We build soft-serve machines for leisure parks and cinemas and sell them through dealers. The dealers keep asking for one that sells with nobody behind the counter. So I want an unattended ice cream kiosk that looks like a small ice cream house, with a pitched roof and lit signs. The customer orders and pays by phone on a touchscreen, watches the cup being filled and takes it from a hatch. It offers two flavours, a swirl of both, and three syrups.

We'd make 300 a year, and I'd like the build cost under €8,000. It stands indoors, in rooms up to 30 °C. Keep it within 1.6 m wide, 1.2 m deep and 2.4 m high, and under 450 kg empty. Dealers must get it through a doorway 1.0 m wide and 2.0 m high. It runs from one 230 V, 16 A socket and draws about 2.8 kW. It should do 150 servings between visits, at 100 ml of mix each, and one serving a minute at busy times. Stored mix has to stay at 5 °C or colder.

The cups are our 200 ml paper ones: 90 mm rim, 72 mm foot, 55 mm high, nesting at 7.5 mm. A full one weighs up to 0.3 kg. The screen is our usual 21.5 inch touchscreen computer, 520 x 315 x 42 mm, with a VESA 100 mount. One person should be able to take out everything that dispenses or freezes the product and wash it, without tools. Children will put their hands in the hatch, so nothing moving may be in reach. People will also tug at the front door, and 500 N at its free edge mustn't open it.

---

**What a day's trade asks for**

150 servings of 100 ml need 15 litres of mix and 150 cups. Two flavours and a swirl mean two freezing cylinders with three outlets. A serving a minute sets the cooling. About 110 g of mix gives up roughly 210 kJ/kg as it freezes, so 23 kJ a minute, or 385 W. The beaters add their own work as heat.

At 300 a year and €8,000, I can't pay for large moulds or press tools. Nearly everything I make is therefore laser-cut sheet, sawn tube or bar, with a few turned and milled pieces. A moulded shell would give a softer house, but it needs a large mould for each face and still needs a frame inside.

**Carrying a cup 871 mm**

The freezer has to stand in the middle, where people can watch it. That puts the cup store at the left and the hatch at the right, 871 mm apart. A jointed arm would reach, but it would take a large share of the budget. A plain conveyor can't lift a cup to a nozzle. I choose a track below the window, with a lift and a swinging arm on its carriage. The swing also covers the 35 mm difference in depth between outlets and hatch, which would otherwise need another slide.

The forces are small:

- Traverse: about 3.5 kg moves. The 1.2 N m stepper on a 20-tooth, 3 mm pulley gives 1.2 / 0.00955 = 126 N at standstill, and I rate it at 60 N. At 2 m/s² the mass needs 7 N. A belt costs less than a screw over 790 mm of travel.
- Lift: about 20 N hangs on a Tr8 x 2 screw rated at 100 N. Its lead angle is atan(2 / 22) = 5.2°, so it should hold without a brake.
- Swing: arm and cup put about 1.4 N m on two 6902 bearings 16 mm apart, or 88 N each, of about 2,200 allowed. The gear motor gives 3 N m.
- Cup spin: 0.09 N m through 36 and 96 teeth gives 0.24 N m at 49 rpm.

The arm, column and back plate are 6061 aluminium, laser-cut or milled from flat bar. The cup holder is acetal. Five leads follow the carriage in an energy chain.

Cups wait in four tubes on a turret. Suction cups could pull them off, but they need a pump and clean rims. I use six scroll cams, which reach 2 mm in under the lowest rim to hold the stack, and push off one cup per turn. One ring gear of 108 teeth keeps them in step. The cams are printed in PA12. Their stepped shape would need a mould, and a new cup would need another.

**Freezing two flavours from one socket**

Each cylinder is 304 tube with an 86 mm bore, 320 long, holding 1.86 litres. Two gear motors would let each flavour run alone, but they double the gearbox, contactor and wiring. One 1.1 kW motor drives both beaters through a 2:1 belt and a twin 4:1 reducer, at 177 rpm. It gives 7.4 x 8 / 2 = 30 N m each before losses, against 26 needed. That leaves only 12 % for belt and gears, so it is to be tested. The price is that a slow flavour is beaten whenever the other one sells.

If one cylinder freezes solid, its beater may take the whole cut-out torque, 2 x 1.3 x 26 = 68 N m. On the 14 mm spine that is 16 x 68,000 / (π x 14³) = 126 MPa in shear. That is about the limit of annealed 304, so the spine is cold-drawn bright bar. Its welds soften it locally, and the drive shaft's 14 mm square sees about as much, so the cut-out must come down or both must get thicker, and a jammed beater is to be tested.

The beaters' heat is 2 x 26 x 18.6 = 967 W. With the 385 W of freezing that makes 1,350 W, so I buy a 1,500 W condensing unit. It stands between the freezer's sides, breathes in through a window at the left and blows out through a duct to a fan in the rear panel. Its rating holds at -10 °C and leaves 150 W for hoppers and leaks, so its output at the temperature the cylinders need has to be worked out.

Nothing stirs the hoppers, and warm mix rises. A coil under the floors alone would leave the top warm, so the copper tube also makes three passes along each outer wall. Poured foam surrounds hoppers and cylinders.

The dispensing head is clear copolyester, milled from a block. It is too thick to mould cheaply at this volume. Three acetal pistons open it, each driven by a 300 N actuator. Mix at 0.5 bar pushes on a 26 mm piston with only 27 N, so most of that force is for cold, sticky rings. A fitted O-ring stands 27 mm across, so each bore's mouth widens to 29.6 mm through a 20° cone with a rounded edge, and the ring isn't cut going in. The same pressure lifts the head with 2 x π/4 x 96.5² x 0.05 = 730 N. Four knurled hand nuts take 183 N each of that and must squeeze the gaskets too, a force still to be worked out.

**A house that goes through a door**

Tube posts and rails carry 1.5 mm painted steel walls. The roof and upper cornice sit on four M6 screws. With them off, the kiosk is 930 deep and 1,775 high. Tiles, icing and letters are laser-cut acrylic, glued on.

The hatch has a vertical gate on a rack. Its motor gives 1 / 0.015 = 67 N at the pinion before losses, and I rate it at 45 N, for a 6 N panel, and a rubber safety edge reverses it. Behind it is a stainless hood with a floor, a top and a pocket under the floor's front edge. The cup rises through a 96 mm hole, which the 92 mm cup ring then fills.

The front door hangs on two pins and is held by a 10 mm solenoid bolt. A 500 N tug at the free edge puts about 530 N on the bolt, 5.5 mm from its case, which bends it with 30 MPa.

Mains gear sits under a steel cover behind a 30 mA breaker. Both door switches and an internal stop button cut the handler, dropper, gate and pumps. The draw valves have a buffered supply, so they can shut in a power cut. Syrup hoses run from three bottles through peristaltic pumps to a nozzle block beside the head.

**Putting it together**

The shell is welded and painted first, then glazed and given its gate. The handler is built on a bench and lowered in, followed by the mains plate and the condensing unit. The freezer, already foamed, comes down over that unit. Duct, trays, dropper, doors and roof follow. For washing, the head pulls forward off its studs and the beaters slide out of their square sockets.

**Check against the brief**

The light curtain, the switches between gate and handler and the guard at the gate's pinion that I call for below aren't in the model yet. All three must be made before release.

- Size: met, 1,420 x 1,060 x 2,160 mm.
- Mass: estimated at 380 kg. Within 450 kg, to be weighed.
- Doorway: met with the roof off, with 35 mm to spare each side.
- Supply: motor 7.5 A, cooling 5 A, fan 0.3 A and about 2.3 A for the low-voltage supplies make 15.1 A of 16. Part of that is estimated, so both it and the 2.8 kW are to be tested.
- 150 servings: met. Four tubes hold 49 cups each, 196 in all. Two hoppers give 2 x 9.7 litres, or 194 servings. One flavour alone runs out after 97.
- One a minute: the movements take about 37 s, which leaves 23 s to draw and hand over. To be tested in a 30 °C room, with the cooling.
- Mix at 5 °C: I estimate 4.6 °C at the top in a 30 °C room. That is close, so to be tested.
- Cup and 0.3 kg: the load is met by the forces above. The dropper's steps suit the rim and nesting, but releasing single paper cups is to be tested.
- Screen: met, on a VESA 100 strap. It sits 1,228 to 1,496 mm up, which is high for small children.
- Washing without tools: missed in part. Head and beaters come out by hand. So do the nozzle plates and the syrup block, which have M4 hand screws with a flat knurled head, 3.5 mm high. A high head of 9.5 mm would leave only 2 mm over the rim of a cup under the nozzles, and the flat one leaves 8 mm. E-clips on the head's cross pin would need a tool, so a knurled hand screw in each end holds it. Their heads are 12 mm across, since 16 mm would foul the head's block by 1 mm. The welded cylinders and hoppers are washed in place, and the syrup pumps stay in too, since their screws need a tool. Whether they may stay in for washing is a question for the buyer.
- Hands: missed as written. The closing gate is itself in reach, and only its rubber edge reverses it. A light curtain in front of the gate must stop it before it meets a hand. Its place at the hatch's 6 mm rim, its wiring and how far the gate runs on have to be worked out. A quick child may still be faster, so that is to be tested, and the curtain has yet to be priced. With the gate open, the rack's notch leaves a gap of 23 x 17 mm at the front of the hood's floor, wide enough for a child's finger. A closed pocket, 26 mm deep, is therefore welded under the whole gap. The gate shuts level with the pocket's floor, and the rack stops 13 mm above it. The pocket catches drips and needs wiping. The magnet's notch in the hood's top also leaves 13.5 x 11.5 mm open, about 50 mm from the gate's pinion, and a guard must part the two. The ring must fill the floor's main hole before the gate opens. Switches must hold the gate shut until it does, and then cut the handler's drives until the gate has shut again. They need a relay for the handler alone, since the motion contactor would cut the gate as well. The top-hat rail is full, so its place and circuit have to be worked out. One degree of swing moves the cup 2.9 mm and the ring has 2 mm of room, so gearbox play is to be tested, and over 0.7° needs a tighter gearbox. So is the lift's screw, which alone must hold the ring up under a child's hand once the drives are cut. If it creeps, the lift needs a brake.
- 500 N tug: bolt and keeper hold on paper, the keeper's end with 530 x 16 / 4 / (5 x 8.5² / 6) = 35 MPa of 235. The thin door leaf isn't shown to hold, as the nearest rail is 240 mm below the keeper. Its bending has to be worked out, and the weld to it is to be tested.
- Flavours and syrups: met, with three outlets and three syrup nozzles. Paying by phone is left to the screen's software, to be tested.
- Watching: met for adults, who look down on the cup. Its rim sinks to 831 mm during filling, below the window's edge at 842 mm, so small children see less.
- Lit signs: met by the header sign and the round one. The letters on the roof have no lamp.
- Cost: not costed, so the €8,000 isn't shown. Parts and labour have to be added up before release. Sheet and tube without large tools, the single beater motor and the belt track serve it.

The kiosk also needs free air behind it, since cooling air enters and leaves there.

design.py (build123d, millimetres) builds the pieces and their assembly, and ends with product, the parts list, where each made piece names the folder of its shop programs. Its other words: bodies: what moves as one, the first standing still; joins: how the copies of a body hold; joints: a tree, each at 0 in the pose drawn; couples: gears, screws, belts and cables; followers: pushed along until they touch; cables: drawn only; order: each copy with the way it comes from, and how far; show: about six seconds of the product at work; slings: cloth or cord fast to two bodies; carries: the load of its use; yearly: how many are made in a year; spec: the ratings, loads, sizes and flows of such a product; drives: what moves each axis; tools: tool points with their payload. Part 1 of 7:

FILE: design.py
"""Soft-serve vending kiosk: house-shaped cabinet, twin-cylinder freezer, cup dropper, track handler and pickup gate."""
import math
from collections import defaultdict
from contextlib import contextmanager

from build123d import *


def grid(x, y):
    return [(i * x / 2, j * y / 2) for i in (-1, 1) for j in (-1, 1)]


def polar(r, *angles):
    return [(r * math.cos(math.radians(a)), r * math.sin(math.radians(a))) for a in angles]


def square(pcd):
    return polar(pcd / 2, 45, 135, 225, 315)


# Cabinet
PLINTH_W, PLINTH_D, PLINTH_R, PLINTH_Z = 1260, 860, 40, 85
FLOOR_Z, FLOOR_T = 240, 2
BODY_W, BODY_D, BODY_R, WALL_TOP = 1210, 810, 35, 1588
SKIN, THIN = 1.5, 1.2  # the two thicknesses of painted sheet
FRONT_Y, SIDE_X, WALL_H = -BODY_D / 2, BODY_W / 2, WALL_TOP - FLOOR_Z
INNER_Y = FRONT_Y + SKIN
SEAM_X = 473  # where the side walls end, at the front and the rear
CASTOR_X, CASTOR_Y, CASTOR_H, CASTOR_HOLES, CASTOR_TRAIL, CASTOR_TURN = 500, 335, 102, 70, 42, 35
PEDESTAL, CASTOR_PLATE_T = 100, 8
TUBE, POST_D, LONG_RAIL_Y, CROSS_RAIL_X = 40, 20, 360, 219
POST_X, JAMB_X = 486, 328
TOP_RAIL_L, TOP_TIE_L, ROOF_BOLT_X, SLEEVE_HOLE = 1130, 726, 400, 12.2
ROOF_BOLT_Y = -INNER_Y - TUBE / 2
ROOF_BOLTS = [(i * ROOF_BOLT_X, j * ROOF_BOLT_Y) for i in (-1, 1) for j in (-1, 1)]
COLUMN_X, LINTEL_Z = 306, WALL_TOP - TUBE
WINDOW_W, WINDOW_H, WINDOW_Z, WINDOW_FRAME = 544, 698, 1211, 32
SIDE_PANE_W, SIDE_PANE_H, SIDE_PANE_T, SIDE_TAPE_T, CLIP_OFF = WINDOW_W - 20, WINDOW_H - 44, 4, 2, 12
PANE_CLIPS = [*[(i * 170, -SIDE_PANE_H / 2 - CLIP_OFF, 90) for i in (-1, 1)], *[(i * (SIDE_PANE_W / 2 + CLIP_OFF), 280, 90 + i * 90) for i in (-1, 1)]]  # place and turn; the pane stands on the first two
LEDGE_OUT, LEDGE_H, LEDGE_LIP = 54, 96, 33
SIDE_LEDGE_L, SIDE_LEDGE_Z, SIDE_LEDGE_STUDS = 627, 803, (-260, 0, 260)
PICKUP_LEDGE_L, PICKUP_LEDGE_Z, PICKUP_LEDGE_STUDS, LEDGE_STUD_DROP = 228, 792, (-60, 60), 18
HATCH_X, HATCH_Z, HATCH_H, HATCH_TOP_W, HATCH_SILL_W = 446, 844, 203, 154, 126
PANEL_W, PANEL_H, PANEL_Z = 203, 484, 1334  # the instruction panel
TRIM_T, TRIM_END_X = 3, 492

# Doors
LEAF_X0, LEAF_X1, LEAF_Z0, LEAF_Z1 = -SEAM_X + 2, 301, FLOOR_Z + 5, LINTEL_Z - 2
BEZEL_X, BEZEL_Z, BEZEL_W, BEZEL_H, BEZEL_R, BEZEL_OUT = -145, 913, 690, 1262, 20, 15
BORDER_Z, BORDER_W, BORDER_H, BORDER, SIGHT_H = 743, 614, 858, 12, 318
SIGHT_Z = BORDER_Z + BORDER_H / 2 - BORDER - SIGHT_H / 2
PANE_W, PANE_H, PANE_T, PANE_LAP, PANE_TAPE_T = 608, 852, 5, 8, 6  # between the leaf and the raised panel, each tape squeezed 29 %
PANE_OUT = (BEZEL_OUT - SKIN - PANE_T) / 2
SILL_L, SILL_D, SILL_T, SETTING_X, SETTING_BLOCK = 500, 12, 3, (-152, 152), (80, 3, 8)
PANEL_BOSSES = [(i * 312, z - BEZEL_Z) for i in (-1, 1) for z in (300, 720, 1140, 1532)]
SCREEN_X, SCREEN_Z, SCREEN_W, SCREEN_H, SCREEN_D = -213, 1362, 476, 268, 42
SCREEN_FLANGE, SCREEN_FLANGE_T, SCREEN_CASE = (520, 315), 10, (500, 296)
VESA, STRAP_STUDS = 100, (100, 322)  # VESA 100 mount
PIVOT_X, PIVOT_Y, LUG_Z, LUG_T = 290, INNER_Y + 10, (330, 1440), 8
PIVOT_BORE = 8.2
DOOR_TUBE, STILE_X, DOOR_RAIL_Z, DOOR_RAIL_L = 20, 245, (280, 1175), 685
BOLT_X, BOLT_Y, BOLT_Z, BOLT_THROW, KEEPER_T, DOOR_SWITCH_Z = -452, -368, 520, 12, 5, 1200
BOLT_PLATE_T, EJECTOR_AT, EJECTOR_STROKE, EJECTOR_NOSE, RELEASE_AT = 4, (-4, 50), 10, 12, (245, -100)  # the ejector on the bolt plate, the release handle in the control box
STAY_X, STAY_EYE_W, STAY_EYE_H, STAY_EYE_T, STAY_EYE_HOLE, ROPE_D, ROPE_LOOP = -10, 18, 20, 6, 7, 3, 5.3  # door stays
FRONT_STAY_REACH, REAR_STAY_DROP = 202, 432  # how far their cords lie out with the doors shut
BOLT_SCREWS = [(x, j * 21) for x in (-58, -7) for j in (-1, 1)]
REAR_W, REAR_H, REAR_Z, REAR_D = 980, 820, 1172, 20
REAR_HINGE_D, REAR_HINGE_Z, CAM_LOCK_X, REAR_SWITCH_Z = 12, (920, 1360), -440, 1300
VENT_W, VENT_H, VENT_Z = 1080, 515, 500
VENT_SCREWS = [(i * 525, VENT_Z + j * 200) for i in (-1, 1) for j in (-1, 0, 1)]
FAN_X, FAN_Z, FAN, FAN_HOLES, INLET_X, SOCKET_X, SOCKET_Z, BOND_X = 330, 430, 180, 153, -300, -420, 290, -380

# Cornices, header and roof
CORNICE_W, CORNICE_D, CORNICE_BAR, CORNICE_H = 1320, 930, 100, 30
HEADER_W, HEADER_D, HEADER_H = 1230, 820, 157
HEADER_Z = WALL_TOP + CORNICE_H
ATTIC_Z = HEADER_Z + HEADER_H + CORNICE_H
ROOF_W, ROOF_D, EAVE_Z, EAVE_H, RIDGE_W, PITCH = 1420, 1060, 1830, 40, 190, 20
RISE = math.tan(math.radians(PITCH))
RIDGE_Z = EAVE_Z + (ROOF_D - RIDGE_W) / 2 * RISE
TILE_PITCH, TILE_ROW, TILE_ROWS, TILES_ALONG, TILE_START, TILE_T = 114, 82, 5, 12, 68, 3
CHIMNEY_X, CHIMNEY, CHIMNEY_H, COLLAR, COLLAR_H, COLLAR_UP, CORBEL, CORBEL_H = 572, 90, 170, 130, 33, 95, 110, 12
SIGN_W, SIGN_H, SIGN_RIM, SIGN_SCREWS = 1105, 150, 18, [(i * 400, j * 62) for i in (-1, 0, 1) for j in (-1, 1)]
SIGN_Z = HEADER_Z + HEADER_H / 2 + 2
DISC_X, DISC_Y, DISC_Z, DISC_D, DISC_DEPTH = -478, -452, 2012, 296, 32
DISC_WAY, ROOF_WAY_Y = (40, -100), 380  # for the disc light's lead
ORNAMENT_Y, ORNAMENT_D = -297, 146
SIGN_POST, SIGN_POST_H, SIGN_POST_X, SIGN_POST_Y = 30, 90, (-189, 401), -370
LETTER_Z, LETTER_H, STROKE, HALO, SCROLL_L = 1930, 138, 42, 9, 1312
ICE = [("I", -324), ("C", -266), ("E", -146)]
CREAM = [("C", 24), ("R", 146), ("E", 267), ("A", 372), ("M", 526)]

# Freezer
FREEZER_X, FREEZER_W, FREEZER_TOP, FACE_Y, FACE_T = -62, 456, 1180, -227, 6
CHIN_Z, WAIST_Y, FREEZER_BACK = 855, -20, 345
GUARD_Y, GUARD_Z, GUARD_LIP, GUARD_CHEEK_Z, GUARD_SCREWS = FREEZER_BACK + SKIN, 246, 24, (360, 720), [(334, 400), (334, 680)]
INNER_W = FREEZER_W - 2 * SKIN
FREEZER_BOLTS = [(FREEZER_X + i * (FREEZER_W / 2 + 20), y) for i in (-1, 1) for y in (25, 290)]
MOUTH_Y, BARREL_Z, BARREL_X = -235, 940, (-55, 55)
BARREL_D, BARREL_WALL, BARREL_L, JACKET_D, JACKET_L, JACKET_START = 90, 2, 320, 100, 250, 25
JACKET_PORTS, MIX_HOLE, MIX_HOLE_Z = [(2.6, 20), (9.6, JACKET_L - 20)], 5, 26  # capillary and suction port, each with its size and place
AIR_TUBE_L = 190  # its mouth stands above a full hopper's mix
SPIRAL_WIRE, SPIRAL_PITCH, SPIRAL_TURNS = 3.2, 20, 10
SPIRAL_R = (BARREL_D + SPIRAL_WIRE + 0.1) / 2
HUB_D, HUB_L, SHAFT_D, SQUARE, SPIGOT, WEEP_D, WEEP_Z = 50, 71, 20, 14, 3, 8.1, 43
BULKHEAD_Y, BULKHEAD_T, BULKHEAD_H, BULKHEAD_Z = 148, 8, 205, 902
NECK_D, NECK_Y, HOPPER_X, HOPPER_W, HOPPER_L, HOPPER_Y, HOPPER_Z = 22, 68, 110, 200, 343, -40, 1015
HOPPER_RIM, LID_H, LID_FOAM, LID_T, LEVEL_UP, HOPPER_PROBE = 10, 32, 20, 1, 25, (150, 70)
HOPPER_H, HOPPER_END_Y = FREEZER_TOP + HOPPER_RIM - HOPPER_Z, HOPPER_L / 2 + THIN
LID_W, LID_D = 2 * HOPPER_X + HOPPER_W + 8, 2 * HOPPER_END_Y + 8
COIL_D, COIL_WALL, COIL_X, COIL_Y, COIL_R, COIL_DROP = 8, 0.8, 172, -180, 16, 176
COIL_MID_Y, COIL_REAR_Y, COIL_ROWS, COIL_INSET, SOLDER_GAP = -100, 110, (158, 110, 62), 20, 0.1  # its passes under the floors, and their heights on the outer walls
COIL_Z, COIL_SIDE = HOPPER_Z - COIL_D / 2, HOPPER_X + (HOPPER_W + COIL_D) / 2 + SOLDER_GAP
COLD_Y, COLD_STEP_Z, COLD_LIP, COLD_WAY, CAPILLARY_Y = 104.5, 986.5, 16, (-200, 20), 0  # the foamed box round hoppers and cylinders
SOLENOIDS, SOLENOID_SCREWS, ACCUMULATOR = [(120, y) for y in (-175, -120, -65)], [(0, -8), (0, 8)], (197, -132)  # on the motor shelf
DRAIN_X, DRAIN_Z = -163, 320  # the weep hose's way to the drip tray
SPIDER_T, SPIDER_Z, SPINE_D, HELIX_R, HELIX_WIRE, HELIX_TURNS, HELIX_PITCH = 6, (56, 178, 300), 14, 24, 8, 2.5, 98
SPINE_END_D, SPINE_END_L, SEAL_COLLAR_L = 12, 19, 15  # the journal in the front bush; the collar that keeps the seal pressed over the beater's end float
BLADE_T, BLADE_IN, BLADE_KEY, BLADE_OUT, BLADE_L, BLADE_START, BLADE_FLOAT = 10, 28.5, 32, 42.5, 279, 37, 0.4
VANE_T, VANE_R, VANE_Z, VANE_PITCH = 3, 42, 27, 25
REDUCER_L, REDUCER_BOLTS, INPUT_Z = 110, [(i * 112, j * 60) for i in (-1, 1) for j in (-1, 1)], 890
BIG_TEETH, SMALL_TEETH, BEATER_BELT_C, BEATER_BELT_W, PULLEY_Y = 60, 30, 211.2, 25, 272  # HTD 5M, 650 long
MOTOR_H, MOTOR_FEET, MOTOR_Y, SHELF_T = 90, [(i * 70, y) for i in (-1, 1) for y in (-56, -156)], 262, 4  # IEC 90S B3
MOTOR_Z, JACK_H = INPUT_Z - BEATER_BELT_C, 25  # the motor stands on four jack bolts that set the belt's tension
SHELF_Z = MOTOR_Z - MOTOR_H - JACK_H
MOTOR_KEY, REDUCER_KEY = (8, 7, 32, 4, 26.5), (5, 5, 25, 3, 129.5)  # DIN 6885 A: width, height, length, depth in the shaft, place along it
COOLER_Y, COOLER_FEET = 165, [(i * 190, j * 160) for i in (-1, 1) for j in (-1, 1)]
AIR_WAY, AIR_UP, AIR_SEAL, AIR_SEAL_T = 250, 155, 10, 20  # the condenser's windows in the freezer's sides
DUCT_GAP, DUCT_W, DUCT_H, DUCT_Y, DUCT_FOOT, DUCT_WAY = 4, 264, 295, (14, 403), 30, (104, 365)
DUCT_BOLTS = [(DUCT_W + 17, y) for y in (80, 250)]
HEAD_W, HEAD_H, HEAD_FLANGE, HEAD_BLOCK_W, HEAD_D, HEAD_LUG, GASKET_T = 230, 118, 20, 164, 72, 14, 3
LUG_W, LUG_H, CROSS_PIN_BORE, BUSH_SEAT, BUSH_DEPTH, PORT_D, CROSS_PORT_D = 26, 20, 8.2, 18, 10, 14, 10
GASKET_OUTER, GASKET_INNER, GASKET_GROOVE, GASKET_SEAT, BUSH_PROUD, HEAD_MAGNET_UP = 101, 92, 106, 2.3, 7, 50  # squeezed 23 %, groove filled 81 %
SPIGOT_D, SEAT_W, SEAT_H = BARREL_D - 2 * BARREL_WALL - 0.2, HEAD_W + 36, HEAD_H + 16
HEAD_Y, HEAD_STUDS = MOUTH_Y, [(i * 99, j * 43) for i in (-1, 1) for j in (-1, 1)]
SPOUT_X, SPOUT_OUT, PISTON_BORE, PISTON_L, VALVE_STROKE = (-60, 0, 60), 48, 26, 142, 35
BORE_LEAD, BORE_LEAD_ANGLE, BORE_LEAD_ROUND = 3, 20, 1  # the O-rings' lead-in at both ends of each piston bore, to ISO 3601-2
BORE_MOUTH = PISTON_BORE + 2 * BORE_LEAD * math.tan(math.radians(BORE_LEAD_ANGLE))
SPOUT_Y, SPOUT_Z = HEAD_Y - SPOUT_OUT, BARREL_Z - HEAD_H / 2
PISTON_Z = SPOUT_Z + 1  # a shut piston stops short of its star plate
PORT_DROP, CROSS_PORT, CROSS_PIN_UP, RING_Z, STAR_SCREWS = 32, ((30, -15), (5, -32)), 16, (8, 59), [(-15, 14), (15, 14)]
CLEVIS_Z, CLEVIS_H, BRIDGE_Z, BRIDGE_T, BRIDGE_SCREWS, ACTUATOR_SCREW = PISTON_Z + PISTON_L - 13.85, 25, 1075, 4, (-90, -30, 30, 90), 15
CLEVIS_HALF, CLEVIS_RAMP, CLEVIS_LEAD, CLEVIS_FILLET = 13, 8, 2, 5.5
FASCIA_Y, FASCIA_Z, FASCIA_H, FASCIA_SCREWS = -335, 1008, 192, [(-205, 1050), (-205, 1140)]
DISPLAY_X, DISPLAY_Z, DISPLAY_W, DISPLAY_H, KEY_Z, KEY_PITCH = (-103, 98), 1081, 134, 66, 1034, 25
KEYS = [(x + (k - 2.5) * KEY_PITCH, KEY_Z) for x in DISPLAY_X for k in range(6)] + [(x - DISPLAY_W / 2 - 30, DISPLAY_Z + j * 20) for x in DISPLAY_X for j in (-1, 1)]
RATING_PLATE_AT = (-192, 48)
TOPPING_X, TOPPING_Z, TOPPING_NOZZLES, TOPPING_SCREWS = 195, 862, (-20, 0, 20), [(-22, 72), (14, 72)]
BOX_Z, BOX_H, BOX_L, LEFT_BOX_W, RIGHT_BOX_W, BOX_FLANGE = 765, 385, 363, 270, 394, 28
BOX_SCREWS = [(y, z) for y in (40, 300) for z in (BOX_Z - 16, BOX_Z + BOX_H + 16)]
COUNTER_Z, COUNTER_D, COUNTER_LIP, COUNTER_FLANGE, COUNTER_SCREWS = 815, 40, 28, 22, [(-100, 13), (100, 13)]
PUMP_X, PUMP_Y, PUMP_UP, BOTTLE_Y, PUMP_FEET = (-120, 0, 120), 90, 110, 250, (-150, 150)
EYE_X, EYE_Z, EYE_SCREW, EYE_WAY, EYE_HOLE = -200, 766, 12.7, 22, 10
TRAY_L, TRAY_W, TRAY_H, TRAY_T, TRAY_X, TRAY_Y = 502, 230, 35, 1, (-209, 299), -237

# Cup dropper, for 200 ml cups with a 90 mm rim
CUP_RIM, CUP_FOOT, CUP_H, CUP_LIP, CUP_PITCH = 90, 72, 55, 2, 7.5
LEDGE_UP, KNIFE_UP, RAMP_UP, RAMP, CAM_MAGNET_R = 6, 11.3, 5, 15, 12  # a cam's steps over its gear: they take beads to 4 and cups that nest at 5.5 or more
LEDGE_SECTOR, KNIFE_SECTOR, COUPLING_AF, COUPLING_L = (100, 290), (-85, 85), 12, 9
STACK_EYE_R, STACK_EYE_Z, STACK_EYE_TURN, EYE_BRACKET_T = 53, 960, 135, 2  # it sees when the stack has sunk clear of the turret
DROP_X, DROP_Y, DROP_Z, DROP_BASE_T, CHUTE_D = -425, -287, 828, 15, 96
DROP_W, DROP_D, DROP_CORNER, DECK_Z, DECK_T, DECK_R = 220, 190, 45, 1000, 5, 132
DROP_RODS, CAM_SPACERS = [(i * 85, j * 52) for i in (-1, 1) for j in (-1, 1)], [(i * 70, j * 38) for i in (-1, 1) for j in (-1, 1)]
CAM_TEETH, RING_TEETH, RING_T, CAM_H, CAM_PLATE_T, JOURNAL = 18, 108, 8, 26, 6, 8  # module 1
CAM_R = (CAM_TEETH + RING_TEETH) / 2
CAM_SPOTS = [(CAM_R * math.cos(k * math.pi / 3), CAM_R * math.sin(k * math.pi / 3)) for k in range(6)]
STACK_R, STACK_D, STACK_L, TURRET_DISC_T, TURRET_HUB_H, TURRET_PCD = 76, 100, 420, 6, 13, 36
TUBE_COLLAR_D, TUBE_COLLAR_H = 107, 20
DROP_SCREWS = [(y, z) for y in (-170, -128) for z in (915, 950)]
WORM_HOLES, SMALL_MOTOR_HOLE = [(x, j * 15) for x in (-35, 13) for j in (-1, 1)], 8.5

# Handler
PARK_X, TRAVERSE, LIFT, SWING = 396, (-340, 450), (-20, 160), (-30, 150)
TRACK_X, TRACK_Y, TRACK_Z, X_RAIL_L, X_RAIL_PITCH = sum(TRAVERSE) / 2, -50, 515, 848, 40
BACK_L, BACK_H, BACK_T, BACK_DROP, BELT_DROP, X_BELT_C, X_TEETH = 990, 100, 10, 30, 45, 900, 20  # HTD 3M
STAND_X, STAND_W, STAND_T, STAND_FOOT, GUSSET_H = (-336, 345), 80, 6, 72, 150  # from the track's middle
STAND_SCREWS, STAND_BOLTS = [(i * 15, z) for i in (-1, 1) for z in (-70, -20)], [(i * 30, y) for i in (-1, 1) for y in (30, 58)]
SHIELD_SCREWS, X_SENSOR = (-280, 0, 280), (-360, -21.5)
TRACK_SADDLES, LOOM_Z, HINGE_SADDLE_Z, SADDLE_UP = (-225, -115), 445, (1390, 1290), 7.5
CHAIN_W, CHAIN_H, CHAIN_R, CHAIN_Y, CHAIN_END_L, CHAIN_SCREWS = 32, 15, 38, -98, 24, [(0, -6), (0, 6)]  # the traverse's energy chain
TROUGH_X, TROUGH_D, TROUGH_LIP, TROUGH_SCREWS = (-35, 490), 70, 20, [(x, -72) for x in (5, 225, 445)]  # from the track's middle
COLUMN_Y, COLUMN_W, COLUMN_T, COLUMN_Z, COLUMN_L = TRACK_Y - 16, 60, 10, TRACK_Z - BELT_DROP + 14.35, 354
Z_RAIL_L, Z_RAIL_PITCH, Z_RAIL_Z, Z_MOUNT_Z, Z_MOUNT_T, Z_SCREW_Y, Z_SENSOR = 225, 25, 707, 560, 10, -111, (19, 610)
SLIDE_Y, SLIDE_Z = COLUMN_Y - COLUMN_T - 13, Z_RAIL_Z - sum(LIFT) / 2  # the face of the lift's carriage
ANGLE_W, ANGLE_L, ANGLE_H, ANGLE_T, ANGLE_BACK, ANGLE_UP = 72, 99, 45, 10, 9, 25
SWING_Y, SWING_Z = -153, SLIDE_Z + ANGLE_UP - 2  # the swing housing's seat
HOUSING_D, HOUSING_PCD, HOUSING_H, SWING_BEARING_Z, SWING_SET_Z, SPINDLE_TOP, SPINDLE_PCD = 64, 52, 44, (15, 31), 8.5, 56, 28
SWING_BEARING_W, SWING_KEY, SWING_HOME, SPINDLE_SLOT_Z = 7, (3, 3, 12, 1.8, 12), 60, 11  # the gear motor's own key, as MOTOR_KEY; the swing at which the arm's pin stands over its home switch
ARM_L, ARM_T, HOLDER_R, HOLDER_H, TAIL_W, TAIL_L = 165, 8, 58, 20, 66, 108
HOLDER_SCREWS = [(x, j * y) for x, y in ((53, 26), (97, 20)) for j in (-1, 1)]
CUP_TEETH, SPIN_TEETH = 96, 36  # module 1
SPIN_X = (CUP_TEETH + SPIN_TEETH) / 2
X_PILOT, Z_PILOT, SWING_PILOT, NUT_BORE, HOUSING_SINK, KEY_HOLE, STOP_PIN_BORE, ARM_BORE = 38.2, 22.2, 22.1, 10.4, 2, 5.5, 5.97, 12.1
HOLDER_BORE, CUP_BEARING_D, RING_ROOM, PINION_ROOM, SPIN_BOSS, SPIN_SEAT, SPIN_HUB_H, SPIN_GEAR_T = 95, 99.92, 103, 42, 7.2, 25.4, 5, 6
HOUSING_FLANGE, STOP_ANGLES = 13, (SWING[0] - 15, SWING[1] + 15)
STOP_PIN_L, SWING_SWITCH = 40, 10  # the arm's pin passes 1 mm over the square home switch

# Pickup gate
GATE_W, GATE_H, GATE_T, GATE_Z, GATE_STROKE = 164, 280, 5, 815, 240
GUIDE_W, GUIDE_T, RETAINER_T = 194, 6, 2
GATE_STUDS = [(i * 90, z) for i in (-1, 1) for z in (890, 1020, 1085, 1150, 1310)]
GATE_MODULE, GATE_TEETH, PINION_Z, RACK_L, RACK_H, RACK_T, RACK_Z, GATE_MOTOR_Y = 1.5, 20, 1085, 266, 14, 10, 961, -378
EDGE_L, EDGE_H, EDGE_PLAY = 152, 25, 2  # the safety edge, which lies under the sill when the gate is shut
GATE_MAGNET_X, GATE_MAGNET_Z, GATE_SWITCH_X = 69, 960, HATCH_X + 88
GATE_SWITCH_Z = (GATE_MAGNET_Z, GATE_MAGNET_Z + GATE_STROKE)
HOOD_W, HOOD_D, HOOD_Z, HOOD_H, HOOD_EYE_Z, CUP_WAY = 152, 145, 842, 220, 861, 96  # the open gate's rack still covers its notch in the top

# Electrics
BOARD_W, BOARD_H, BOARD_T, BOARD_R, BOARD_Z, BOARD_HOLES = 170, 120, 1.6, 3, 1050, [(i * 80, j * 55) for i in (-1, 0, 1) for j in (-1, 1)]
BOARD_PLUGS = {"dropper": (-55, -52), "head": (-24, -52), "handler": (26, -52), "driver": (58, -52),
               "gate": (-55, 52), "pumps": (-28, 52), "door": (-9, 52), "screen": (10, 52), "freezer": (25, 52), "standby": (39.5, 52), "power": (58, 52)}
MAGNET, MAGNET_SEAT = 10, 10.2  # for the reed switches
CABLE_BEND = 3.2  # in diameters
DRIVER_Z, DRIVER_HOLES = 880, 112
MAINS_X, MAINS_Y, MAINS_W, MAINS_H, MAINS_T, MAINS_BOLTS = -455, 250, 240, 495, 2, (-80, 80)
COVER_D, COVER_UP, COVER_FLANGE, COVER_WAYS = 58, (72, 475), 17, [(280, 350), (448, 470)]  # the ways are notches for cables
COVER_SCREWS = [(x, z) for x in (-80, 80) for z in (COVER_UP[0] - 10, COVER_UP[1] + 10)]
EARTH_X, EARTH_UP, FLOOR_BOND, FREEZER_BOND = (2, 32, 62, 92), 45, (-423, 305), (200, 545)
GROMMET, CORD_WAY, FACE_WAY, LOOM_WAY, GLAND_HOLE = 10, 20, 24, 50, 12.3  # holes for cables
DIN_UP, DIN_SCREWS, DIN_PITCH = 400, (-100, 100), 36.5  # top-hat rail 35 x 7.5
DIN_DEVICES = ("Breaker", "Contactor", "Contactor", "Contactor", "Buffer module", "Terminal block")  # the contactors: beaters, cooling, motion
MAINS_UNITS = {"Motion supply": ((-55, 205), (50, 150)), "Light supply": ((62, 275), (50, 55)), "Freezer controller": ((62, 135), (60, 90))}  # place, screw pitch
BACKLASH = 0.15
CLEAR = {3: 3.4, 4: 4.5, 5: 5.5, 6: 6.6, 8: 9}
CLINCH_HOLE, SINK = {4: 5.4, 6: 8.7}, {3: 6.8, 4: 9.1, 5: 11.3}
UP, DOWN, LEFT, RIGHT, FORE, AFT = (0, 0, 1), (0, 0, -1), (-1, 0, 0), (1, 0, 0), (0, -1, 0), (0, 1, 0)
ON_BASE, FROM_CORNER = (Align.CENTER, Align.CENTER, Align.MIN), (Align.MIN, Align.MIN)

# Base and shell: worked-out places and turned profiles
COOLER_BOLTS = [(FREEZER_X + x, COOLER_Y + y) for x, y in COOLER_FEET]
FLOOR_NUTS = [*FREEZER_BOLTS, *COOLER_BOLTS, *[(TRACK_X + x + u, TRACK_Y + BACK_T - v) for x in STAND_X for u, v in STAND_BOLTS], *[(MAINS_X + x, MAINS_Y - 25) for x in MAINS_BOLTS],
              *[(FREEZER_X + FREEZER_W / 2 + x, y) for x, y in DUCT_BOLTS]]

# Front door: worked-out places and turned profiles
HINGE_PIN = [(0, -22), (7, -22), (8, -21.5), (8, -19.2), (6, -19.2), (6, -18.4), (8, -18.4), (8, 0), (13, 0), (13, 2.5), (12, 3), (0, 3)]

# Cornices, header, roof and signs: worked-out places and turned profiles
ROOF_LINE = [(ROOF_D / 2, -EAVE_H), (ROOF_D / 2, 0), (RIDGE_W / 2, RIDGE_Z - EAVE_Z), (-RIDGE_W / 2, RIDGE_Z - EAVE_Z), (-ROOF_D / 2, 0), (-ROOF_D / 2, -EAVE_H)]
ROOF_UNDER = THIN / math.cos(math.radians(PITCH))  # the roof's thickness, measured upright

# Freezer: worked-out places and turned profiles
SIDE_WAYS, PIPE_WAYS, COMPRESSOR_WAY = {-1: [(60, 660), (-60, 975)], 1: [(60, 660)]}, [(COOLER_Y - 162, 140), (COOLER_Y + 162, 80)], (285, 560)  # for cables and pipes
FACE_WAY_AT = (-150, 62)
FREEZER_NUTS = {side: [*FASCIA_SCREWS, *BOX_SCREWS, *GUARD_SCREWS, *DROP_SCREWS * (side < 0)] for side in (-1, 1)}
SEAL_ROOM = 40  # the pressed lip spreads in it
REAR_HUB = [(SEAL_ROOM + 0.6, -SPIGOT), (SPIGOT_D - 1, -SPIGOT), (SPIGOT_D + 0.1, 0.5 - SPIGOT), (SPIGOT_D + 0.1, 0), (BARREL_D, 0), (BARREL_D, 10), (HUB_D, 10), (HUB_D, HUB_L - 0.5), (HUB_D - 1, HUB_L),
            (22, HUB_L), (22, 38), (26, 38), (26, 8), (SEAL_ROOM, 8), (SEAL_ROOM, 0.5 - SPIGOT)]
REAR_BUSH = [(SHAFT_D + 2.25, 0), (26.08, 0), (26.08, 29), (25, 30), (SHAFT_D + 0.25, 30), (SHAFT_D + 0.25, 2)]
FRONT_BUSH = [(SPINE_END_D + 3.25, 0), (18.06, 0), (18.06, BUSH_PROUD + BUSH_DEPTH - 1), (17, BUSH_PROUD + BUSH_DEPTH), (SPINE_END_D + 0.25, BUSH_PROUD + BUSH_DEPTH), (SPINE_END_D + 0.25, 3)]
NECK_Z = BARREL_Z + BARREL_D / 2 - BARREL_WALL
NECK_L = HOPPER_Z + THIN - NECK_Z
FEED_NECK = [(15, 0), (NECK_D - 0.1, 0), (NECK_D - 0.1, NECK_L), (18.2, NECK_L), (18.2, NECK_L - 20), (15, NECK_L - 20)]
SPINE_START, HELIX_L = -9, SPIDER_Z[2] - SPIDER_Z[0] - SPIDER_T
SPINE_L = SPIDER_Z[-1] + SPIDER_T - SPINE_START
SPINE = [(0, 0), (SPINE_END_D - 4, 0), (SPINE_END_D, 4), (SPINE_END_D, SPINE_END_L), (SPINE_D, SPINE_END_L + 2), (SPINE_D, SPINE_L), (0, SPINE_L)]
COLD_LINE = [(BULKHEAD_Y - SKIN, FREEZER_TOP - SKIN), (BULKHEAD_Y - SKIN, COLD_STEP_Z), (COLD_Y, COLD_STEP_Z), (COLD_Y, CHIN_Z)]
SUCTION_Y, FEED_Y, WEEP_Y = MOUTH_Y + JACKET_START + JACKET_PORTS[1][1], MOUTH_Y + JACKET_START + JACKET_PORTS[0][1], MOUTH_Y + BARREL_L + WEEP_Z
CIRCUIT_X = (*BARREL_X, COIL_X + COIL_R)  # where the three circuits pass the cold floor
COIL_LEFT, COIL_RIGHT = [[(side * COIL_SIDE, y, z) for y, start, end in zip(turns, (0, *COIL_ROWS), (*COIL_ROWS, 0)) for z in (start, end)]
                         for side, turns in ((-1, (COIL_Y, COIL_REAR_Y, COIL_Y + COIL_INSET, COIL_REAR_Y)), (1, (COIL_REAR_Y, COIL_Y, COIL_REAR_Y - COIL_INSET, COIL_MID_Y)))]
COIL_PATH = [(COIL_X, COIL_Y, 0), *COIL_LEFT, *COIL_RIGHT, (-COIL_X, COIL_MID_Y, 0), (-COIL_X, SUCTION_Y, 0), (CIRCUIT_X[2], SUCTION_Y, 0), (CIRCUIT_X[2], SUCTION_Y, -COIL_DROP)]
FOAM_WAYS = [((-196, 196), (-186, 116), (1006, 1016)), *[(x, (-186, 116), (1006, 1174)) for x in ((-219, -195), (195, 219))],
             ((-227, -182), (-92, COLD_Y), (CHIN_Z, 1005)), ((-190, -135), (-222, -91), (965, 1016)), ((-140, 14), (-222, -213), (987, 1000)),
             ((-190, 67), (94, COLD_Y), (901, 913)), ((-200, -140), (60, 80), (995, 1007)), ((182, 194), (-186, 26), (995, 1007)), ((170, 183), (14, 26), (995, 1007)), ((182, 194), (-6, 26), (CHIN_Z, 1007)),
             *[((x - 6, x + 6), (-196, 26), (CHIN_Z, 892)) for x in BARREL_X]]  # what coil, pipes, leads and probes take up in the foam, drawn as boxes
SQUARE_Z, SHAFT_L = 88, 114
BEATER_SHAFT = [(0, 0), (28, 0), (28, SEAL_COLLAR_L), (SHAFT_D, SEAL_COLLAR_L), (SHAFT_D, SQUARE_Z - 3), (18, SQUARE_Z), (18, SHAFT_L - 1), (16, SHAFT_L), (0, SHAFT_L)]
BLADE_BEVEL = 6
CROSS_PIN_HALF = SPOUT_X[-1] + LUG_W / 2  # its ends lie flush with the outer lugs
CROSS_PIN_END = [(0, CROSS_PIN_HALF - 12), (4, CROSS_PIN_HALF - 12), (4, CROSS_PIN_HALF), (7, CROSS_PIN_HALF), (8, CROSS_PIN_HALF - 0.5)]
CROSS_PIN = [*CROSS_PIN_END, *[(d, -z) for d, z in CROSS_PIN_END[::-1]]]
PISTON_D, RING_GROOVE = PISTON_BORE - 0.15, 21
PISTON = [(0, 0), (PISTON_D - 2, 0), (PISTON_D, 1.5), (PISTON_D, PISTON_L - 14), (22, PISTON_L - 14), (22, PISTON_L - 0.5), (21, PISTON_L), (0, PISTON_L)]
PISTON_GROOVES = [*[(RING_GROOVE, z - 2, z + 2) for z in RING_Z], (13, PISTON_L - 14, PISTON_L - 7.7)]
HAND_NUT = [(8, 0), (18, 0), (18, 10), (28, 12), (28, 29), (26, 30), (0, 30), (0, 22), (8, 22)]
CLEVIS = [(-16, 0), (-6.8, 0), (-6.8, 6), (-11.8, 6), (-11.8, 20), (11.8, 20), (11.8, 6), (6.8, 6), (6.8, 0), (16, 0), (16, CLEVIS_H), (-16, CLEVIS_H)]
BOX_Y = (BOX_SCREWS[0][0] + BOX_SCREWS[-1][0]) / 2
BOX_FRONT_Y = BOX_Y - BOX_L / 2
BOX_WAYS, CONTROL_WAY, SYRUP_WAY = [(60, -120), (60, 120)], (90, -10), (-150, 30)
COUNTER_NUTS = [(x, COUNTER_Z + z - BOX_Z - BOX_H / 2) for x, z in COUNTER_SCREWS]
STOP_BOLTS = [(175 + i * 42, -135) for i in (-1, 1)]
PUMP_BOLTS = [(RIGHT_BOX_W / 2 + x, PUMP_Y + 20 - BOX_Y) for x in PUMP_FEET]

# Cup dropper: worked-out places and turned profiles
DECK_WORM = [(y, STACK_R - x) for x, y in WORM_HOLES]
DROP_SHELL_H = DECK_Z - DROP_Z - DROP_BASE_T
CHUTE_EYE_UP = STACK_EYE_Z - DROP_Z - DROP_BASE_T - CAM_H - CAM_PLATE_T
DROPPER_ROD = [(0, 14), (5, 14), (5, 0), (12, 0), (12, DROP_SHELL_H), (5, DROP_SHELL_H), (5, DROP_SHELL_H - 14), (0, DROP_SHELL_H - 14)]
RELEASE_SCREWS = [(CAM_R, j * SMALL_MOTOR_HOLE) for j in (-1, 1)]
TURRET_HUB = [(8, 0), (24, 0), (24, 7), (46, 7), (46, TURRET_HUB_H), (15.9, TURRET_HUB_H), (15.9, TURRET_HUB_H + 4), (8, TURRET_HUB_H + 4)]
STACKS = polar(STACK_R, 45, 135, 225, 315)
TURRET_MAGNETS, TURRET_SWITCH = polar(105, 10, 100, 190, 280), polar(105, 145)[0]

# Handler: worked-out places and turned profiles
X_RAIL_HOLES = [(k - 10) * X_RAIL_PITCH for k in range(21)]
Z_RAIL_HOLES = [(k - 4) * Z_RAIL_PITCH for k in range(9)]
BUFFER_D = 12
X_BUFFERS = [i * ((TRAVERSE[1] - TRAVERSE[0]) / 2 + 29.4 + BUFFER_D / 2) for i in (-1, 1)]
Z_BUFFERS = [Z_RAIL_Z + i * ((LIFT[1] - LIFT[0]) / 2 + 22.7 + BUFFER_D / 2) for i in (-1, 1)]
X_MOTOR_HOLES = [(x - X_BELT_C / 2, y - BELT_DROP) for x, y in grid(47.14, 47.14)]  # NEMA 23 face
BACK_TAPS = {3: [(x, 0) for x in X_RAIL_HOLES] + [X_SENSOR], 4: [(x, 0) for x in X_BUFFERS] + X_MOTOR_HOLES + [(x, -14) for x in SHIELD_SCREWS] + TROUGH_SCREWS,
             6: [(x + u, v) for x in STAND_X for u, v in STAND_SCREWS]}
IDLER_SLOT = 8
Z_MOUNT_SCREWS, JAW_HOLES = (-20, 20), [(i * 21, COLUMN_T / 2) for i in (-1, 1)]
COLUMN_TAPS = {3: [(0, Z_RAIL_Z + z - COLUMN_Z) for z in Z_RAIL_HOLES] + [(Z_SENSOR[0], Z_SENSOR[1] - COLUMN_Z)], 4: [(0, z - COLUMN_Z) for z in Z_BUFFERS]}
COLUMN_HOLES = {3: [(x, TRACK_Z + z - COLUMN_Z) for x, z in grid(25, 25)], 4: [(x, Z_MOUNT_Z + Z_MOUNT_T / 2 - COLUMN_Z) for x in Z_MOUNT_SCREWS]}
JAW_L, JAW_D, JAW_REBATE, BELT_Y, BELT_T = 54, 25, 14.6, 19.65, 1.18
JAW_GROOVES, JAW_GROOVE_W, JAW_GROOVE_D = [3 * k for k in range(-8, 9)], 2, 1.3
UPPER_JAW_T, CHAIN_OUT = 4, CHAIN_Y - COLUMN_Y + COLUMN_T
CHAIN_Z = COLUMN_Z - UPPER_JAW_T - CHAIN_H / 2  # its upper run
TROUGH_Z = CHAIN_Z - 2 * CHAIN_R - CHAIN_H / 2
Z_MOUNT_D, Z_SCREW_OUT = 57, COLUMN_Y - COLUMN_T - Z_SCREW_Y
HOUSING_SCREWS = polar(HOUSING_PCD / 2, 15, 105, 195, 285)
ANGLE_AXIS, ANGLE_NUT = SWING_Y - SLIDE_Y, Z_SCREW_Y - SLIDE_Y
ANGLE_TAPS = {3: [(x, y + ANGLE_NUT) for x, y in square(16)], 4: [(x, y + ANGLE_AXIS) for x, y in HOUSING_SCREWS]}
SWING_MOTOR_HOLES = square(28)
SWING_SEAT, SWING_JOURNAL, SWING_BORE = 27.99, 15.01, 25  # K7 and k5 for the 6902 bearings
SWING_SHOULDERS = (SWING_BEARING_Z[0] + SWING_BEARING_W, SWING_BEARING_Z[1])
SWING_HOUSING = [(35, 0), (HOUSING_D - 1, 0), (HOUSING_D, 0.5), (HOUSING_D, HOUSING_FLANGE), (40, HOUSING_FLANGE), (40, HOUSING_H - 1), (38, HOUSING_H), (28.6, HOUSING_H), (SWING_SEAT, HOUSING_H - 0.5),
                 (SWING_SEAT, SWING_SHOULDERS[1]), (SWING_BORE, SWING_SHOULDERS[1]), (SWING_BORE, SWING_SHOULDERS[0]), (SWING_SEAT, SWING_SHOULDERS[0]), (SWING_SEAT, 12.5), (29, 12), (35, 12)]
SWING_SENSOR = Rot(0, 0, SWING_HOME) * Pos(-HOUSING_PCD / 2, -6.5) * Rot(0, 0, 90)
STOP_PINS = [(-x, -y) for x, y in polar(HOUSING_PCD / 2, *STOP_ANGLES)]
SPINDLE = [(8, -4), (14, -4), (SWING_JOURNAL, -3.5), (SWING_JOURNAL, 13.9), (14.3, 13.9), (14.3, 15), (SWING_JOURNAL, 15), (SWING_JOURNAL, 38), (17.6, 38), (18, 39), (18, 48), (40, 48), (40, SPINDLE_TOP), (12, SPINDLE_TOP),
           (12, SPINDLE_TOP + 4), (0, SPINDLE_TOP + 4), (0, 14), (8, 14)]
ARM_TAPS, ARM_PIN = [(x - ARM_L, y) for x, y in HOLDER_SCREWS], (-HOUSING_PCD / 2, 0)
GRATE_R, GRATE_SLOT, GRATE_PITCH, GRATE_SLOTS = 52, 6, 12, (46, 68, 76, 76, 68, 46)  # under the cup ring: drips pass it, fingers don't
GEAR_ROOM_Z, BEARING_Z, SPIN_MOTOR_Z = 10, 2, 5
CUP_SEAT_Z, CUP_SLOPE = 16, 7 / CUP_H
CUP_RING = [(76, 0), (79, 0), (80.08, 0.8), (80.08, 10), (85, 10), (85, 11), (CUP_TEETH + 2, 11), (CUP_TEETH + 2, 17), (92, 17), (92, 25), (76 + 2 * (25 - CUP_SEAT_Z) * CUP_SLOPE, 25), (76, CUP_SEAT_Z)]

# Pickup gate: worked-out places and turned profiles
RACK_X, GATE_R = -18, GATE_MODULE * GATE_TEETH / 2
RACK_STUDS = [(RACK_X - 7.5, z - GATE_Z - GATE_H / 2) for z in (858, 930, 1002, 1074)]
RACK_UP = RACK_Z - GATE_Z - GATE_H / 2
GUIDE_H = GATE_H + GATE_STROKE
GUIDE_Z = GATE_Z + GUIDE_H / 2
GUIDE_HOLES = [(x, z - GUIDE_Z) for x, z in GATE_STUDS]
RACK_PHASE = (PINION_Z - RACK_Z) % (math.pi * GATE_MODULE)  # a gap faces the pinion
GATE_PINION = [(8, 0), (19, 0), (19, 7), (2 * GATE_R + 2 * GATE_MODULE, 7), (2 * GATE_R + 2 * GATE_MODULE, 15), (8, 15)]
HOOD_Y = INNER_Y + GUIDE_T + RETAINER_T
HOOD_NOTCHES = [(RACK_X - 8.5, RACK_H + 10, 12), (GATE_MAGNET_X + 2, MAGNET + 7, 9)]  # place, width and depth
POCKET_D = 9.5  # just behind the notch in the hood's floor
GATE_WORM = [(RACK_X + GATE_R + y, PINION_Z - x) for x, y in WORM_HOLES]

CAP_HEAD, BUTTON_HEAD = {3: (5.5, 3), 4: (7, 4), 5: (8.5, 5), 6: (10, 6), 8: (13, 8)}, {3: (5.7, 1.65), 4: (7.6, 2.2), 5: (9.5, 2.75), 6: (10.5, 3.3)}
HEXAGON, BOLT_HEAD = {3: (5.5, 2.4), 4: (7, 3.2), 5: (8, 4.7), 6: (10, 5.2), 8: (13, 6.8)}, {6: 4, 8: 5.3}
BOLT_UP = BOLT_Y - INNER_Y - POST_D - BOLT_PLATE_T
STAY_UP, STAY_BAR = STAY_EYE_H - STAY_EYE_W / 2, (STAY_EYE_W + STAY_EYE_HOLE) / 4
FRONT_EYES = [(STAY_X, -LONG_RAIL_Y, FLOOR_Z), (STAY_X, INNER_Y + DOOR_TUBE / 2, DOOR_RAIL_Z[0] + DOOR_TUBE / 2)]
REAR_EYES = [(STAY_X, ROOF_BOLT_Y, LINTEL_Z), (STAY_X, REAR_D - FRONT_Y - SKIN - STAY_EYE_W / 2, REAR_Z + REAR_H / 2 - SKIN)]
LOCK_L = REAR_D + SKIN + POST_D
BELT_LAND = {3: 0.38, 5: 0.57}
SMALL_MOTOR_HOLES = [(0, j * SMALL_MOTOR_HOLE) for j in (-1, 1)]
ACTUATOR_HOLES, ROD_DROP = [(0, j * ACTUATOR_SCREW) for j in (-1, 1)], BRIDGE_Z + BRIDGE_T - CLEVIS_Z - CLEVIS_H
REDUCER_OUT, REDUCER_IN = [(x, BARREL_Z - BULKHEAD_Z) for x in BARREL_X], [(0, INPUT_Z - BULKHEAD_Z)]
PUMP_HOLES = [(-24, 0), (24, 0)]
EYE_HOLES = [(0, j * EYE_SCREW) for j in (-1, 1)]

# Axes and faces that the assembly is built on
OUT_OF_TOP = (0, 0, 1500)
REAR_AXIS = (REAR_W / 2 + REAR_HINGE_D / 2, -FRONT_Y + REAR_HINGE_D / 2)
GATE_AXIS = (HATCH_X + RACK_X + GATE_R, GATE_MOTOR_Y, PINION_Z)
SIDE_NAMES, SPOUT_NAMES = ("left", "right"), ("left", "middle", "right")
LEFT_X, RIGHT_X = FREEZER_X - FREEZER_W / 2, FREEZER_X + FREEZER_W / 2
CONTROL_X, SYRUP_X = LEFT_X - LEFT_BOX_W / 2, RIGHT_X + RIGHT_BOX_W / 2
TURRET_Y, CAM_Z = DROP_Y + STACK_R, DROP_Z + DROP_BASE_T
CUP_X, ARM_Z = PARK_X - ARM_L, SWING_Z + SPINDLE_TOP
PULLEY_AXIS, IDLER_AXIS = [(TRACK_X + i * X_BELT_C / 2, TRACK_Y, TRACK_Z - BELT_DROP) for i in (-1, 1)]


# ---- Sketches that several pieces share ----

def roof_z(y):
    return EAVE_Z + (ROOF_D / 2 - abs(y)) * RISE


def outline(*corners):
    """A polygon; a third number rounds that corner."""
    with BuildSketch() as shape:
        Polygon(*[c[:2] for c in corners], align=None)
        for x, y, r in (c for c in corners if len(c) == 3):
            fillet(shape.vertices().sort_by_distance((x, y, 0))[0], r)
    return shape.sketch


def bent(points, t, r=None):
    """The section of a folded sheet that lies to the left of the points, with inside radius r."""
    r, near = r or t, [Vector(p) for p in points]
    ways = [(b - a).normalized() for a, b in zip(near, near[1:])]
    lefts = [Vector(-w.Y, w.X) for w in ways]
    far = [near[0] + lefts[0] * t, *(p + (m + n) * (t / (1 + m.dot(n))) for p, m, n in zip(near[1:], lefts, lefts[1:])), near[-1] + lefts[-1] * t]
    turns = [u.cross(v).Z > 0 for u, v in zip(ways, ways[1:])]
    side = lambda row, inner: [(row[0].X, row[0].Y), *((p.X, p.Y, r + t * (turn != inner)) for p, turn in zip(row[1:], turns)), (row[-1].X, row[-1].Y)]
    return outline(*side(near, False), *side(far, True)[::-1])


def holes(d, spots):
    with BuildSketch() as pattern:
        with Locations(*spots):
            Circle(d / 2)
    return pattern.sketch

def slots(x, y, length, across, rows):
    """A field of air slots, 8 wide."""
    with BuildSketch() as field:
        with Locations((x, y)), GridLocations(length + 12, 18, across, rows):
            SlotOverall(length, 8)
    return field.sketch


def gear(module, teeth, backlash=BACKLASH):
    """Involute teeth of 20 degrees, one of them on +x."""
    pitch = module * teeth / 2
    base, root, tip = pitch * math.cos(math.radians(20)), pitch - 1.25 * module, pitch + module
    inv = lambda r: math.tan(a := math.acos(min(base / r, 1))) - a
    half = lambda r: math.degrees((math.pi * module / 2 - backlash) / (2 * pitch) + inv(pitch) - inv(r))
    low = max(base, root)
    flank = [root] * (root < low) + [low + (tip - low) * k / 3 for k in range(4)]
    return outline(*[polar(r, 360 * k / teeth + s * half(r))[0] for k in range(teeth) for s in (-1, 1) for r in flank[::-s]])


def tooth_gaps(module, teeth):
    with BuildSketch() as gaps:
        Circle(module * teeth)
        add(gear(module, teeth), mode=Mode.SUBTRACT)
    return gaps.sketch


def hatch(grow):
    half_top, half_sill = HATCH_TOP_W / 2 + grow * 1.05, HATCH_SILL_W / 2 + grow * 0.8
    r = 4 + grow * 0.4
    return outline((-half_sill, -grow, r), (half_sill, -grow, r), (half_top, HATCH_H + grow, r), (-half_top, HATCH_H + grow, r))


def hatch_cut():
    """The opening and stud holes that the front column and the right wall share."""
    with BuildSketch() as cut:
        with Locations((HATCH_X, HATCH_Z - FLOOR_Z)):
            add(hatch(1))
        add(holes(4, [(HATCH_X + x, z - FLOOR_Z) for x, z in GATE_STUDS]))
        add(holes(CLEAR[5], [(HATCH_X + x, PICKUP_LEDGE_Z - LEDGE_STUD_DROP - FLOOR_Z) for x in PICKUP_LEDGE_STUDS]))
    return cut.sketch


def octagon(inset):
    x, y, c = DROP_W / 2 - inset, DROP_D / 2 - inset, DROP_CORNER - inset * 0.6
    return [(x - c, y), (x, y - c), (x, c - y), (x - c, -y), (c - x, -y), (-x, c - y), (-x, y - c), (c - x, y)]


# ---- Solids that several pieces share ----

def plate(shape, t, *cuts):
    """A flat piece on z = 0: its outline less its holes and cut-outs."""
    with BuildPart() as part:
        with BuildSketch():
            add(shape)
            for cut in cuts:
                add(cut, mode=Mode.SUBTRACT)
        extrude(amount=t)
    return part.part


def turned(*profile):
    """A round piece about z, from its (diameter, z) corners."""
    with BuildPart() as part:
        with BuildSketch(Plane.XZ):
            Polygon(*[(d / 2, z) for d, z in profile], align=None)
        revolve(axis=Axis.Z)
    return part.part


def sleeve(outer, inner, length):
    with BuildPart() as part:
        Cylinder(outer / 2, length, align=ON_BASE)
        if inner:
            Hole(inner / 2)
    return part.part


def box_tube(w, h, wall, length, bolts=(), bolt_x=0):
    """Rectangular tube along z, with holes for bolt sleeves along y."""
    with BuildPart() as part:
        with BuildSketch():
            RectangleRounded(w, h, 2 * wall)
            RectangleRounded(w - 2 * wall, h - 2 * wall, wall, mode=Mode.SUBTRACT)
        extrude(amount=length)
        if bolts:
            extrude(Plane.XZ * holes(SLEEVE_HOLE, [(bolt_x, length / 2 + z) for z in bolts]), amount=h, both=True, mode=Mode.SUBTRACT)
    return part.part


def half_band(w, d, r, t, height):
    """Half of a band with rounded corners, on the -y side; its ends meet those of the other half."""
    with BuildPart() as part:
        with BuildSketch():
            add(bent([(-w / 2, 0), (-w / 2, -d / 2), (w / 2, -d / 2), (w / 2, 0)], t, r - t))
        extrude(amount=height)
    return part.part


def tray(w, d, h, t):
    """A sheet on z = 0 with its four edges folded up."""
    with BuildPart() as part:
        for plane, across, along in ((Plane.XZ, w, d), (Plane.YZ, d, w)):
            with BuildSketch(plane):
                add(bent([(-across / 2, h), (-across / 2, 0), (across / 2, 0), (across / 2, h)], t))
            extrude(amount=along / 2 - 2 * t, both=True)
    return part.part


# ---- Base and shell ----

def make_pedestal():
    return box_tube(PEDESTAL, PEDESTAL, 3, FLOOR_Z - FLOOR_T - CASTOR_H - CASTOR_PLATE_T)


def make_castor_plate():
    return plate(RectangleRounded(PEDESTAL + 16, PEDESTAL + 16, 8), CASTOR_PLATE_T, holes(8, grid(CASTOR_HOLES, CASTOR_HOLES)), Circle(10))


def make_long_rail():
    return box_tube(TUBE, TUBE, 2, 2 * CASTOR_X - PEDESTAL)


def make_side_rail():
    return box_tube(TUBE, TUBE, 2, 2 * CASTOR_Y - PEDESTAL)


def make_cross_rail():
    return box_tube(TUBE, TUBE, 2, 2 * LONG_RAIL_Y - TUBE)


def make_floor():
    return plate(RectangleRounded(PLINTH_W, PLINTH_D, PLINTH_R), FLOOR_T, holes(CLINCH_HOLE[6], FLOOR_NUTS), holes(4, [FLOOR_BOND]), slots(-400, 110, 70, 2, 9))


def make_plinth_skirt():
    return half_band(PLINTH_W, PLINTH_D, PLINTH_R, SKIN, FLOOR_Z - FLOOR_T - PLINTH_Z)


def make_post():
    return box_tube(TUBE, POST_D, 1.5, LINTEL_Z - FLOOR_Z)


def make_top_rail():
    return box_tube(TUBE, TUBE, 1.5, TOP_RAIL_L, (-ROOF_BOLT_X, ROOF_BOLT_X))


def make_rail_sleeve():
    """It keeps a bolt from crushing the tube."""
    return sleeve(12, 7, TUBE)


def make_cornice_sleeve():
    return sleeve(12, 7, CORNICE_H)


def make_top_tie():
    """It stiffens the top edge of a side wall."""
    return box_tube(POST_D, TUBE, 1.5, TOP_TIE_L)


def side_wall(side):
    """A side wall that wraps both its corners; side is 1 for the right one."""
    with BuildPart() as wall:
        with BuildSketch():
            add(bent([(side * SEAM_X, FRONT_Y), (side * SIDE_X, FRONT_Y), (side * SIDE_X, -FRONT_Y), (side * SEAM_X, -FRONT_Y)][::side], SKIN, BODY_R - SKIN))
        extrude(amount=WALL_H)
        with BuildSketch(Plane.YZ.offset(side * SIDE_X)):
            with Locations((0, WINDOW_Z - FLOOR_Z)):
                RectangleRounded(WINDOW_W - 2 * WINDOW_FRAME + 4, WINDOW_H - 2 * WINDOW_FRAME + 4, 22)
            add(holes(CLEAR[5], [(y, SIDE_LEDGE_Z - LEDGE_STUD_DROP - FLOOR_Z) for y in SIDE_LEDGE_STUDS]))
            add(holes(4, [(y, WINDOW_Z + z - FLOOR_Z) for y, z, _ in PANE_CLIPS]))
        extrude(amount=2 * SKIN, both=True, mode=Mode.SUBTRACT)
        with BuildSketch(Plane.XZ.offset(FRONT_Y)):
            add(holes(CLINCH_HOLE[6], [(x, z - FLOOR_Z) for x, z in VENT_SCREWS if x * side > 0]))
        extrude(amount=2 * SKIN, both=True, mode=Mode.SUBTRACT)
        if side > 0:
            extrude(Plane.XZ.offset(-FRONT_Y) * hatch_cut(), amount=2 * SKIN, both=True, mode=Mode.SUBTRACT)
    return wall.part


def make_left_wall():
    return side_wall(-1)


def make_right_wall():
    return side_wall(1)


def make_front_column():
    """The strip beside the door, with the lintel above the door."""
    edge, under = SEAM_X - 0.6, LINTEL_Z - FLOOR_Z
    return plate(outline((COLUMN_X, 0), (edge, 0), (edge, WALL_H), (-edge, WALL_H), (-edge, under), (COLUMN_X, under)), SKIN, hatch_cut())


def make_window_frame():
    return plate(RectangleRounded(WINDOW_W, WINDOW_H, 50), 12, RectangleRounded(WINDOW_W - 2 * WINDOW_FRAME, WINDOW_H - 2 * WINDOW_FRAME, 20))


def make_side_tape():
    return plate(Rectangle(SIDE_PANE_W, SIDE_PANE_H), SIDE_TAPE_T, RectangleRounded(WINDOW_W - 2 * WINDOW_FRAME + 6, WINDOW_H - 2 * WINDOW_FRAME + 6, 22))


def ledge(length, studs):
    """A ledge that stands out along z; its origin is the middle of its top edge on the wall."""
    with BuildPart() as part:
        with BuildSketch(Plane.YZ):
            add(bent([(-LEDGE_H, 0), (0, 0), (0, LEDGE_OUT), (-LEDGE_LIP, LEDGE_OUT)], SKIN))
        extrude(amount=length / 2, both=True)
        extrude(holes(5, [(x, -LEDGE_STUD_DROP) for x in studs]), amount=SKIN, mode=Mode.SUBTRACT)
    return part.part


def make_side_ledge():
    return ledge(SIDE_LEDGE_L, SIDE_LEDGE_STUDS)


def make_pickup_ledge():
    return ledge(PICKUP_LEDGE_L, PICKUP_LEDGE_STUDS)


def make_ledge_cheek():
    return plate(outline((0, 0), (LEDGE_OUT, 0, 3), (LEDGE_OUT, -LEDGE_LIP - 4, 6), (22, -64, 60), (5, -LEDGE_H, 2), (0, -LEDGE_H)), SKIN)


def make_hatch_rim():
    return plate(hatch(23), 6, hatch(0))


def make_instruction_panel():
    return plate(RectangleRounded(PANEL_W, PANEL_H, 14), TRIM_T)


def drip_trim(side, start, drop, front_gap):
    """The icing round the top of a side wall, hanging from z = 0."""
    x, y, frame = SIDE_X + TRIM_T, FRONT_Y - TRIM_T, WINDOW_W / 2 + 1
    over = WINDOW_Z + WINDOW_H / 2 + 1 - WALL_TOP
    with BuildPart() as trim:
        with BuildSketch():
            add(bent([(side * start, y), (side * x, y), (side * x, -y), (side * TRIM_END_X, -y)][::side], TRIM_T, BODY_R))
        extrude(amount=-drop)
        with BuildSketch(Plane.YZ.offset(side * x)):
            half = [(frame + 75, -drop - 20), (frame + 75, -drop), (frame + 46, -drop, 22), (frame + 46, -72, 12), (frame + 20, -72, 12), (frame + 20, -140, 9), (frame, -140, 9), (frame, over, 51)]
            add(outline(*half, *[(-c[0], *c[1:]) for c in half[::-1]]))
        extrude(amount=2 * TRIM_T, both=True, mode=Mode.SUBTRACT)
        with BuildSketch(Plane.XZ.offset(-y)):
            add(front_gap)
        extrude(amount=2 * TRIM_T, both=True, mode=Mode.SUBTRACT)
    return trim.part


def make_left_trim():
    return drip_trim(-1, TRIM_END_X, 208, outline((-569, -230), (-569, -208), (-552, -208, 16), (-552, -92, 13), (-524, -92, 13), (-524, -178, 24), (-480, -178), (-480, -230)))


def make_right_trim():
    return drip_trim(1, 550, 156, outline((569, -180), (569, -156), (558, -156, 10), (558, -112, 6), (540, -112), (540, -180)))


def make_lintel_trim():
    edge, low = HATCH_X - PANEL_W / 2 - 1, LINTEL_Z - WALL_TOP
    over = PANEL_Z + PANEL_H / 2 + 1 - WALL_TOP
    return plate(outline((-TRIM_END_X, 0), (-TRIM_END_X, low), (COLUMN_X, low), (COLUMN_X, -214, 20), (edge, -214, 12), (edge, over, 15), (550, over), (550, 0)), TRIM_T)


def make_door_trim():
    x0, x1 = BEZEL_X + BEZEL_W / 2 + 2, PIVOT_X + 5
    return plate(outline((x0, 0), (x0, -92, 14), (x0 + 34, -92, 16), (x0 + 38, -24, 14), (x0 + 72, -24, 14), (x0 + 76, -160, 14), (x1, -160), (x1, 0)), TRIM_T)
